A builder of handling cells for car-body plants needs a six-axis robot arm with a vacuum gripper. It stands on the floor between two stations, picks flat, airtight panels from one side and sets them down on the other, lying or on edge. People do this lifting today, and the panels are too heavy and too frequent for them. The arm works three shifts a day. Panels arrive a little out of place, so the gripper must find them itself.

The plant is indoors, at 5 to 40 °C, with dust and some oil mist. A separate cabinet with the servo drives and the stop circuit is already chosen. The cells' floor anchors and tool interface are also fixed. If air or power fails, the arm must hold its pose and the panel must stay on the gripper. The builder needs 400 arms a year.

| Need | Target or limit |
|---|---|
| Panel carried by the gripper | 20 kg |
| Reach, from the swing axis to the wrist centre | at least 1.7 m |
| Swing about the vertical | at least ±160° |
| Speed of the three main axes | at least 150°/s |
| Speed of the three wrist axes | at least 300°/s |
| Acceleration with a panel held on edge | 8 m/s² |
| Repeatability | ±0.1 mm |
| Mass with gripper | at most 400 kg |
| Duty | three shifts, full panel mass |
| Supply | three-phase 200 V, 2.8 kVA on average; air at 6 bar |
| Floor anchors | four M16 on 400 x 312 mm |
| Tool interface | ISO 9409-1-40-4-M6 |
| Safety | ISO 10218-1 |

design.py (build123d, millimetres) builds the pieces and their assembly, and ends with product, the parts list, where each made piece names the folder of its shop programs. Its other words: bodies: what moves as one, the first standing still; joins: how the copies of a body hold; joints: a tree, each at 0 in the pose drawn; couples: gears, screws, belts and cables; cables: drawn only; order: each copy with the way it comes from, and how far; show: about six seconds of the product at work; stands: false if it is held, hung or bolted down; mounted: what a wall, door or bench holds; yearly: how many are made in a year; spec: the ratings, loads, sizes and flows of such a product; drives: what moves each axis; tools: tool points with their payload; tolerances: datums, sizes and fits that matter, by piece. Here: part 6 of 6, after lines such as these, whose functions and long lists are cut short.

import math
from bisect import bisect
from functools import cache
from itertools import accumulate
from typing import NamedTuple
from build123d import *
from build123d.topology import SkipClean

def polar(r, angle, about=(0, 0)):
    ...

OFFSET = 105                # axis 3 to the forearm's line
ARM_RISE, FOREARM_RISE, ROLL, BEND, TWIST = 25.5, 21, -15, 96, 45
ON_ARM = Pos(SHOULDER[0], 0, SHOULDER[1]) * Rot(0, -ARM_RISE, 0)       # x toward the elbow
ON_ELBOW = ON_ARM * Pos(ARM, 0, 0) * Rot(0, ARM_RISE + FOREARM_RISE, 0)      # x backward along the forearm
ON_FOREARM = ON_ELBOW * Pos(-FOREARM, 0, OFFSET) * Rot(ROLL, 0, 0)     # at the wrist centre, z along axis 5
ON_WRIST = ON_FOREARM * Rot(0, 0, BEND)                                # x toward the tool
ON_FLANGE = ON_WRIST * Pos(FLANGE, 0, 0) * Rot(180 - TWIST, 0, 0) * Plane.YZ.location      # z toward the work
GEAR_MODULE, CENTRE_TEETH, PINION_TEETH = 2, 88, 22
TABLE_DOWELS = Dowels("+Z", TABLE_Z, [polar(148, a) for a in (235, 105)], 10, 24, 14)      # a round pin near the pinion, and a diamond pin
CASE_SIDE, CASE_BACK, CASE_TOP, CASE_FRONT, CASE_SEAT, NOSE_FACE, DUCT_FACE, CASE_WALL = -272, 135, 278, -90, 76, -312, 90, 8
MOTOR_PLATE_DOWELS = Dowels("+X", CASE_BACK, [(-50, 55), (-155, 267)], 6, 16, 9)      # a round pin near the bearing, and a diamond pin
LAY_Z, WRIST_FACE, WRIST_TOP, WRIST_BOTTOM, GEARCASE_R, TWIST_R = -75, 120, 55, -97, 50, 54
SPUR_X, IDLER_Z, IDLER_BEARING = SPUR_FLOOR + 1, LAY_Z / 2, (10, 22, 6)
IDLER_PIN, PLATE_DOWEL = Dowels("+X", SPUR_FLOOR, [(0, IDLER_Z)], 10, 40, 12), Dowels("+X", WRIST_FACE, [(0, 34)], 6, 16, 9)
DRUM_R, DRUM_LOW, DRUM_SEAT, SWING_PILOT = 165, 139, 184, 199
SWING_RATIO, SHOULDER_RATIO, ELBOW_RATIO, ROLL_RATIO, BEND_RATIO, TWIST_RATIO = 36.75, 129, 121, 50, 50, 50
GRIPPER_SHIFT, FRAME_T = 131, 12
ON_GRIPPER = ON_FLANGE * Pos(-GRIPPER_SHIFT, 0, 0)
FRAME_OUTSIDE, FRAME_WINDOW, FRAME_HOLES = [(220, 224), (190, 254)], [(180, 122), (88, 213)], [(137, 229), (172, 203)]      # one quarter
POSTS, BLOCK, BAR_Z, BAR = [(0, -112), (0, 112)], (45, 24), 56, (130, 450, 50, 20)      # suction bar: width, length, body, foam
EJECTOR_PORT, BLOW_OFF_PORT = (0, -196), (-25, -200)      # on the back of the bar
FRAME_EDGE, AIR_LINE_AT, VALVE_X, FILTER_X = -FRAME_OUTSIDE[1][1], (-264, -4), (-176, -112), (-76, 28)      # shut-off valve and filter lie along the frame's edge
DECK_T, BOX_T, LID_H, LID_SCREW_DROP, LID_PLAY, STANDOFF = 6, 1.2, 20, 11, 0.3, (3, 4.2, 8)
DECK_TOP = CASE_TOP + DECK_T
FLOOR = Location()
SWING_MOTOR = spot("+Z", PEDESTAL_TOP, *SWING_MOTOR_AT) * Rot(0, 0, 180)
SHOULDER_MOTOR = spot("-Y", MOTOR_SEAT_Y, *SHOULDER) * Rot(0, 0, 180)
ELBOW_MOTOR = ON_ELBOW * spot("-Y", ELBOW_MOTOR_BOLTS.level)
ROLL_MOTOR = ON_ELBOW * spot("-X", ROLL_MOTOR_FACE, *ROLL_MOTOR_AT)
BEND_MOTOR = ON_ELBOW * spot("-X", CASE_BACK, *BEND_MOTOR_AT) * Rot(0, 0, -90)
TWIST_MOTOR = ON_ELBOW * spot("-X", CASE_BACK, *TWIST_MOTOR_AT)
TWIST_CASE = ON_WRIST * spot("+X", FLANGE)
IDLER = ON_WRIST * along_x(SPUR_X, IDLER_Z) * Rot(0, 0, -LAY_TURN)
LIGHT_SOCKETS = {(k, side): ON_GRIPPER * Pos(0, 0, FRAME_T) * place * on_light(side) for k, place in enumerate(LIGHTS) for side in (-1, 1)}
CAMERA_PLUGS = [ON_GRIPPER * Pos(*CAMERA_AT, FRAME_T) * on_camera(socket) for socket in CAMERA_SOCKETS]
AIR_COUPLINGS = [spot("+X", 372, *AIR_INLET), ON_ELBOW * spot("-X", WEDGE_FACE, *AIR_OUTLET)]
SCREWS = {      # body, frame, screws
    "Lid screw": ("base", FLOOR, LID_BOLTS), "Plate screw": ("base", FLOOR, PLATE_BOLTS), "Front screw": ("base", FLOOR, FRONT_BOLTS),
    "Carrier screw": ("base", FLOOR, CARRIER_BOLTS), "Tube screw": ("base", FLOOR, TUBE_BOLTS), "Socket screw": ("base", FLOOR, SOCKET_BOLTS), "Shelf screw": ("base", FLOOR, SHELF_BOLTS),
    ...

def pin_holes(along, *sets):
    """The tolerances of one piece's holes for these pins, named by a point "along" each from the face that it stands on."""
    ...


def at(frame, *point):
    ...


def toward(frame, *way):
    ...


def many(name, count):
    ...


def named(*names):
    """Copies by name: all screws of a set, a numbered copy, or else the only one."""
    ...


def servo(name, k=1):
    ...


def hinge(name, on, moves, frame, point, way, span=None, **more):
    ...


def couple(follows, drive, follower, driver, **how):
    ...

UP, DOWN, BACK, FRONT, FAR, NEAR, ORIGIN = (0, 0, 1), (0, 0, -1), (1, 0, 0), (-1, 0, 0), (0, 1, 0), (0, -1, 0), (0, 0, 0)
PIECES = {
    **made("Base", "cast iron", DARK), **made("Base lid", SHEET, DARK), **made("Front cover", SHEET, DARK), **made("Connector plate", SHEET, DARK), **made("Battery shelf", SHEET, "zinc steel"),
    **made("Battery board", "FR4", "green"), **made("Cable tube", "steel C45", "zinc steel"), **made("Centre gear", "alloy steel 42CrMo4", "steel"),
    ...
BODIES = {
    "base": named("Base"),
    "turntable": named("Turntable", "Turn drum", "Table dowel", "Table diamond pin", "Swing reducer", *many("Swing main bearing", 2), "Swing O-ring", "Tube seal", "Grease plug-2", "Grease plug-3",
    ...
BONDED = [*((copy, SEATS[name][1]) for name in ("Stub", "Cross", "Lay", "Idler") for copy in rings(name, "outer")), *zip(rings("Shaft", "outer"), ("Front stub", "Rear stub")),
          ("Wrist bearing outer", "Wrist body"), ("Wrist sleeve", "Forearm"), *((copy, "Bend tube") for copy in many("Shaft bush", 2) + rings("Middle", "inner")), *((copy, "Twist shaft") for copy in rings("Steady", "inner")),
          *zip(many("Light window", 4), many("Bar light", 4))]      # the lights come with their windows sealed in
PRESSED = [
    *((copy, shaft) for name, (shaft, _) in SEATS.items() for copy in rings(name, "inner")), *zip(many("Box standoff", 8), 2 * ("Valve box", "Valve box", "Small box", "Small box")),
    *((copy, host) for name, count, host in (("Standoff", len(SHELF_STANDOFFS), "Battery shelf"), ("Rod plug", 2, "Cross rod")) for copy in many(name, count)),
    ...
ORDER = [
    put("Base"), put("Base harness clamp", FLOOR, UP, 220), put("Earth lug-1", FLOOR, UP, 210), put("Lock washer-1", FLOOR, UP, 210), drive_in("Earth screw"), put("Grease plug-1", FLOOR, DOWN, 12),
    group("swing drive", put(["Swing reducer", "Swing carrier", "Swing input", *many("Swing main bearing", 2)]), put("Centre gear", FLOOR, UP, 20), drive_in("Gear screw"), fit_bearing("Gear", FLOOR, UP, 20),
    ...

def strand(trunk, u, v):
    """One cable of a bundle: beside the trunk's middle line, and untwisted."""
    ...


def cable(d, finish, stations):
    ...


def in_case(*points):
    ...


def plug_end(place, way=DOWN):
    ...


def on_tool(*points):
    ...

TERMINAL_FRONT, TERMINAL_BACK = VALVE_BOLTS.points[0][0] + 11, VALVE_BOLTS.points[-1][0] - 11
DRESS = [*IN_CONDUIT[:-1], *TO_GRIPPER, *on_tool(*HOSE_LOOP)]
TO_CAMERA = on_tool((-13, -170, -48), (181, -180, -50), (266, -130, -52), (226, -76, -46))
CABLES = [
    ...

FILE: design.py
    cable(8, "black rubber", in_case(((TERMINAL_BACK, -128, 330), (1, -0.6, 0.2))) + strand(DRESS, 7, 2.5)
          + on_tool(((-FRAME_HOLES[1][0], -FRAME_HOLES[1][1], FRAME_T / 2), UP), (-200, -226, 44), (-222, -256, 16), ((VALVE_X[0], *AIR_LINE_AT), BACK))),
    cable(8, "#c9a93a rubber", on_tool(((VALVE_X[1], *AIR_LINE_AT), BACK), ((FILTER_X[0], *AIR_LINE_AT), BACK))),
    cable(8, "#c9a93a rubber", on_tool(((FILTER_X[1], *AIR_LINE_AT), BACK), ((84, -258, -10), (1, 0.3, -0.3)), (96, -216, -42), ((36, -194, -52), FRONT), ((*EJECTOR_PORT, -10), UP), ((*EJECTOR_PORT, BAR_Z - 24), UP))),
    cable(8, "#c9a93a rubber", in_case(((TERMINAL_BACK, -138, 333), (1, -0.6, 0.2))) + strand(DRESS, 0, 7.5)
          + on_tool((-130, -186, -54), ((-64, -204, -48), (1, 0, 0.3)), ((*BLOW_OFF_PORT, -8), UP), ((*BLOW_OFF_PORT, BAR_Z - 24), UP))),
    cable(7, "#1c8a7c rubber", in_case(((48, 0, DECK_TOP + BOX_T + 30), UP), (36, -70, 368), (44, -172, 354)) + strand(DRESS, -7, 3)
          + TO_CAMERA + on_tool(((160, -78, -36), FRONT), ((123, -80, 2), UP)) + plug_end(CAMERA_PLUGS[0])),
    cable(5, "black rubber", in_case(((TERMINAL_BACK, -147, 326), (1, -0.7, 0.2))) + strand(DRESS, -5, -4)
          + [(body, point + Vector(toward(ON_GRIPPER, *UP)) * 7, way) for body, point, way in TO_CAMERA] + on_tool(((160, -78, -29), FRONT), ((133, -80, 2), UP)) + plug_end(CAMERA_PLUGS[1])),
    cable(6, "#c9c9c4 rubber", in_case(((TERMINAL_BACK, -138, 322), (1, -0.7, 0.2))) + strand(DRESS, 1.5, -6) + on_tool((-150, -128, -52), ((-104, -122, -10), UP)) + plug_end(LIGHT_SOCKETS[3, -1])),
    cable(5, "#d9b41e rubber", plug_end(LIGHT_SOCKETS[3, 1], UP) + on_tool((-80, 84, 24)) + plug_end(LIGHT_SOCKETS[0, -1])),
    cable(5, "#d9b41e rubber", plug_end(LIGHT_SOCKETS[0, 1], UP) + on_tool((66, 116, 26), (6, 30, 4), (-9, -70, -34), (-12, -163, -58), *((*polar(42, 45 - 90 * k, (-12, -236)), -34 + 2 * k) for k in range(7)),
                                                                           (-72, -166, -60), ((-82, -116, -14), UP)) + plug_end(LIGHT_SOCKETS[1, 1])),
    cable(5, "#d9b41e rubber", plug_end(LIGHT_SOCKETS[1, -1], UP) + on_tool((80, -76, 22)) + plug_end(LIGHT_SOCKETS[2, 1]))]

product = {
    "name": "Six-axis industrial robot, 20 kg, with vacuum gripper",
    "yearly": 400,
    "pieces": PIECES,
    "bodies": {body: copies + named(*(name for name, (on, _, _) in SCREWS.items() if on == body)) for body, copies in BODIES.items()},
    "joins": [*([*named(a, b), "press"] for a, b in PRESSED), *([*named(stub, "Bend tube"), "weld"] for stub in ("Front stub", "Rear stub")),
              *([clamp, "Cross rod-1", "clamp"] for clamp in many("Rod clamp", 2)), [*named("Conduit clamp", "Return spring"), "clamp"],
              *([*named(a, b), "glue"] for a, b in BONDED), ["Cable tie-1", "Channel-2", "tie"]],
    "joints": [      # the controller keeps the ranges; the hard stops of swing, shoulder and elbow are not fitted yet
        hinge("swing", "base", "turntable", FLOOR, (0, 0, DRUM_SEAT), UP, (-180, 180)),
        hinge("shoulder", "turntable", "arm", ON_ARM, (0, 66, 0), NEAR, (-20 - ARM_RISE, 240 - ARM_RISE)),
        hinge("elbow", "arm", "elbow", ON_ELBOW, (0, 82, 0), FAR, (20 - ARM_RISE - FOREARM_RISE, 265 - ARM_RISE - FOREARM_RISE)),
        hinge("roll", "elbow", "forearm", ON_ELBOW, (NOSE_FACE - 13, 0, OFFSET), BACK, (-290 - ROLL, 110 - ROLL)),
        hinge("bend", "forearm", "wrist", ON_FOREARM, ORIGIN, UP, (40 - BEND, 320 - BEND)),
        hinge("twist", "wrist", "tool", ON_FLANGE, (0, 0, -28), UP, (TWIST - 360, TWIST + 360)),
        hinge("centre gear", "turntable", "centre gear", FLOOR, (0, 0, 200), UP), hinge("swing rotor", "turntable", "swing rotor", SWING_MOTOR, ORIGIN, UP),
        hinge("shoulder rotor", "turntable", "shoulder rotor", SHOULDER_MOTOR, ORIGIN, UP), hinge("elbow rotor", "elbow", "elbow rotor", ELBOW_MOTOR, ORIGIN, UP),
        hinge("roll input", "elbow", "roll input", ON_ELBOW, (-90, 0, OFFSET), BACK), hinge("roll rotor", "elbow", "roll rotor", ROLL_MOTOR, ORIGIN, DOWN),
        hinge("bend input", "forearm", "bend input", ON_FOREARM, (0, 0, 45), UP), hinge("bend tube", "forearm", "bend tube", ON_FOREARM, (52, 0, 0), BACK),
        hinge("bend rotor", "elbow", "bend rotor", BEND_MOTOR, ORIGIN, DOWN),
        hinge("twist input", "wrist", "twist input", TWIST_CASE, (0, 0, -50), UP), hinge("idler", "wrist", "idler", IDLER, (0, 0, IDLER_BEARING[2]), UP),
        hinge("lay shaft", "wrist", "lay shaft", ON_WRIST, (65, 0, LAY_Z), BACK),
        hinge("cross shaft", "forearm", "cross shaft", ON_FOREARM, (0, 0, -39), UP), hinge("twist shaft", "forearm", "twist shaft", ON_FOREARM, (30, 0, 0), BACK),
        hinge("twist rotor", "elbow", "twist rotor", TWIST_MOTOR, ORIGIN, DOWN)],
    "couples": [
        couple("centre gear", "swing", "Swing input", "Swing carrier", ratio=-SWING_RATIO, unit=True),
        couple("swing rotor", "centre gear", "Swing pinion", "Centre gear", ratio=-CENTRE_TEETH / PINION_TEETH),
        couple("shoulder rotor", "shoulder", "Shoulder input", "Shoulder carrier", ratio=SHOULDER_RATIO, unit=True),
        couple("elbow rotor", "elbow", "Elbow input", "Elbow carrier", ratio=ELBOW_RATIO, unit=True),
        couple("roll input", "roll", "Roll input", "Roll output", ratio=-ROLL_RATIO, unit=True), couple("roll rotor", "roll input", "Roll motor pulley", "Roll pulley", belt="Roll belt-1"),
        couple("bend input", "bend", "Bend input", "Bend output", ratio=-BEND_RATIO, unit=True), couple("bend tube", "bend input", "Tube mitre gear", "Bend mitre gear", ratio=-1),
        couple("bend rotor", "bend tube", "Bend motor pulley", "Bend pulley", belt="Bend belt-1"),
        couple("twist input", "twist", "Twist input", "Twist output", ratio=-TWIST_RATIO, unit=True), couple("idler", "twist input", "Idler gear", "Spur gear-2", ratio=-1),
        couple("lay shaft", "idler", "Spur gear-1", "Idler gear", ratio=-1),
        couple("cross shaft", "lay shaft", "Small mitre gear-3", "Small mitre gear-4", ratio=-1), couple("twist shaft", "cross shaft", "Small mitre gear-1", "Small mitre gear-2", ratio=1),
        couple("twist rotor", "twist shaft", "Twist motor pulley", "Twist pulley-1", belt="Twist belt-1")],
    # The lower of motor x ratio x 0.8 and the reducer's rating; the peaks, 2.4 times or more what weight and payload ask, are for stops and for speeding up the folded arm.
    # Stretched out, 20 kg with the gripper ask 1400 N m of the shoulder, and 20 kg on top of it 1620: 4% over the reducer's life rating, where the motor holds 1920.
    # So the controller keeps the wrist centre within 1.7 m of the swing axis with a full panel, and within 1.3 m where the arm lies over backward; either asks 1520.
    # The controller keeps the first three axes under 10 rad/s2 and the tool under 15 m/s2. At the rated load that tilts the swing's bearings by 3400 N m of 3920, and the roll's by 630 of 850.
    "drives": [
        {"joint": "swing", "by": servo("Swing")[:2], "rated": 950, "peak": 2400, "speed": 170, "brake": True},
        {"joint": "shoulder", "by": servo("Shoulder")[:2], "rated": 1560, "peak": 3900, "speed": 170, "brake": True},
        {"joint": "elbow", "by": servo("Elbow")[:2], "rated": 780, "peak": 1950, "speed": 175, "brake": True},
        {"joint": "roll", "by": servo("Roll")[:2], "rated": 135, "peak": 400, "speed": 355, "brake": True},
        {"joint": "bend", "by": servo("Wrist")[:2], "rated": 99, "peak": 280, "speed": 345, "brake": True, "with": "roll"},
        {"joint": "twist", "by": servo("Wrist", 2)[:2], "rated": 51, "peak": 127, "speed": 525, "brake": True, "with": "bend"}],
    "tools": [{"on": "Suction bar-1", "at": at(ON_GRIPPER, 0, 0, BAR_Z + BAR[2] + BAR[3]), "payload_kg": 20}],
    "tolerances": {      # pieces that a round pin and a diamond pin locate on each other; each has its two holes reamed in one set-up
        "Turn drum": pin_holes(-4, TABLE_DOWELS), "Turntable": pin_holes(4, TABLE_DOWELS), "Elbow housing": pin_holes(-4, MOTOR_PLATE_DOWELS), "Motor plate": pin_holes(4, MOTOR_PLATE_DOWELS),
        "Wrist body": pin_holes(-4, IDLER_PIN, PLATE_DOWEL), "Twist plate": pin_holes(4, IDLER_PIN._replace(level=WRIST_FACE), PLATE_DOWEL)},
    "cables": CABLES,
    "order": ORDER,
    "show": [
        {"move": {"swing": -90, "shoulder": 70, "elbow": 45, "roll": -75, "bend": -2, "twist": 45}, "seconds": 1.5},
        {"move": {"shoulder": 108, "elbow": 48, "bend": 33}, "seconds": 0.8},
        {"move": {"shoulder": 75, "elbow": 48, "bend": 0}, "seconds": 0.7},
        {"move": {"swing": 95, "twist": 135}, "seconds": 1.4},
        {"move": {"shoulder": 108, "elbow": 48, "bend": 33}, "seconds": 0.8},
        {"move": {"swing": 0, "shoulder": 0, "elbow": 0, "roll": 0, "bend": 0, "twist": 0}, "seconds": 1.6}],
    "stands": False,
    "mounted": named("Base"),
    "spec": {"grams": 280000 + 30000, "volts": 200, "watts": 2800,      # the bare robot, plus gripper, boxes and dress pack, which are estimated
             "flows": [{"of": "air", "bar": 6, "in": at(place, 0, 0, ends[0]), "out": at(place, 0, 0, ends[1]), "bore": 6} for place, ends in zip(AIR_COUPLINGS, ((44, -10), (-10, 44)))]},
}
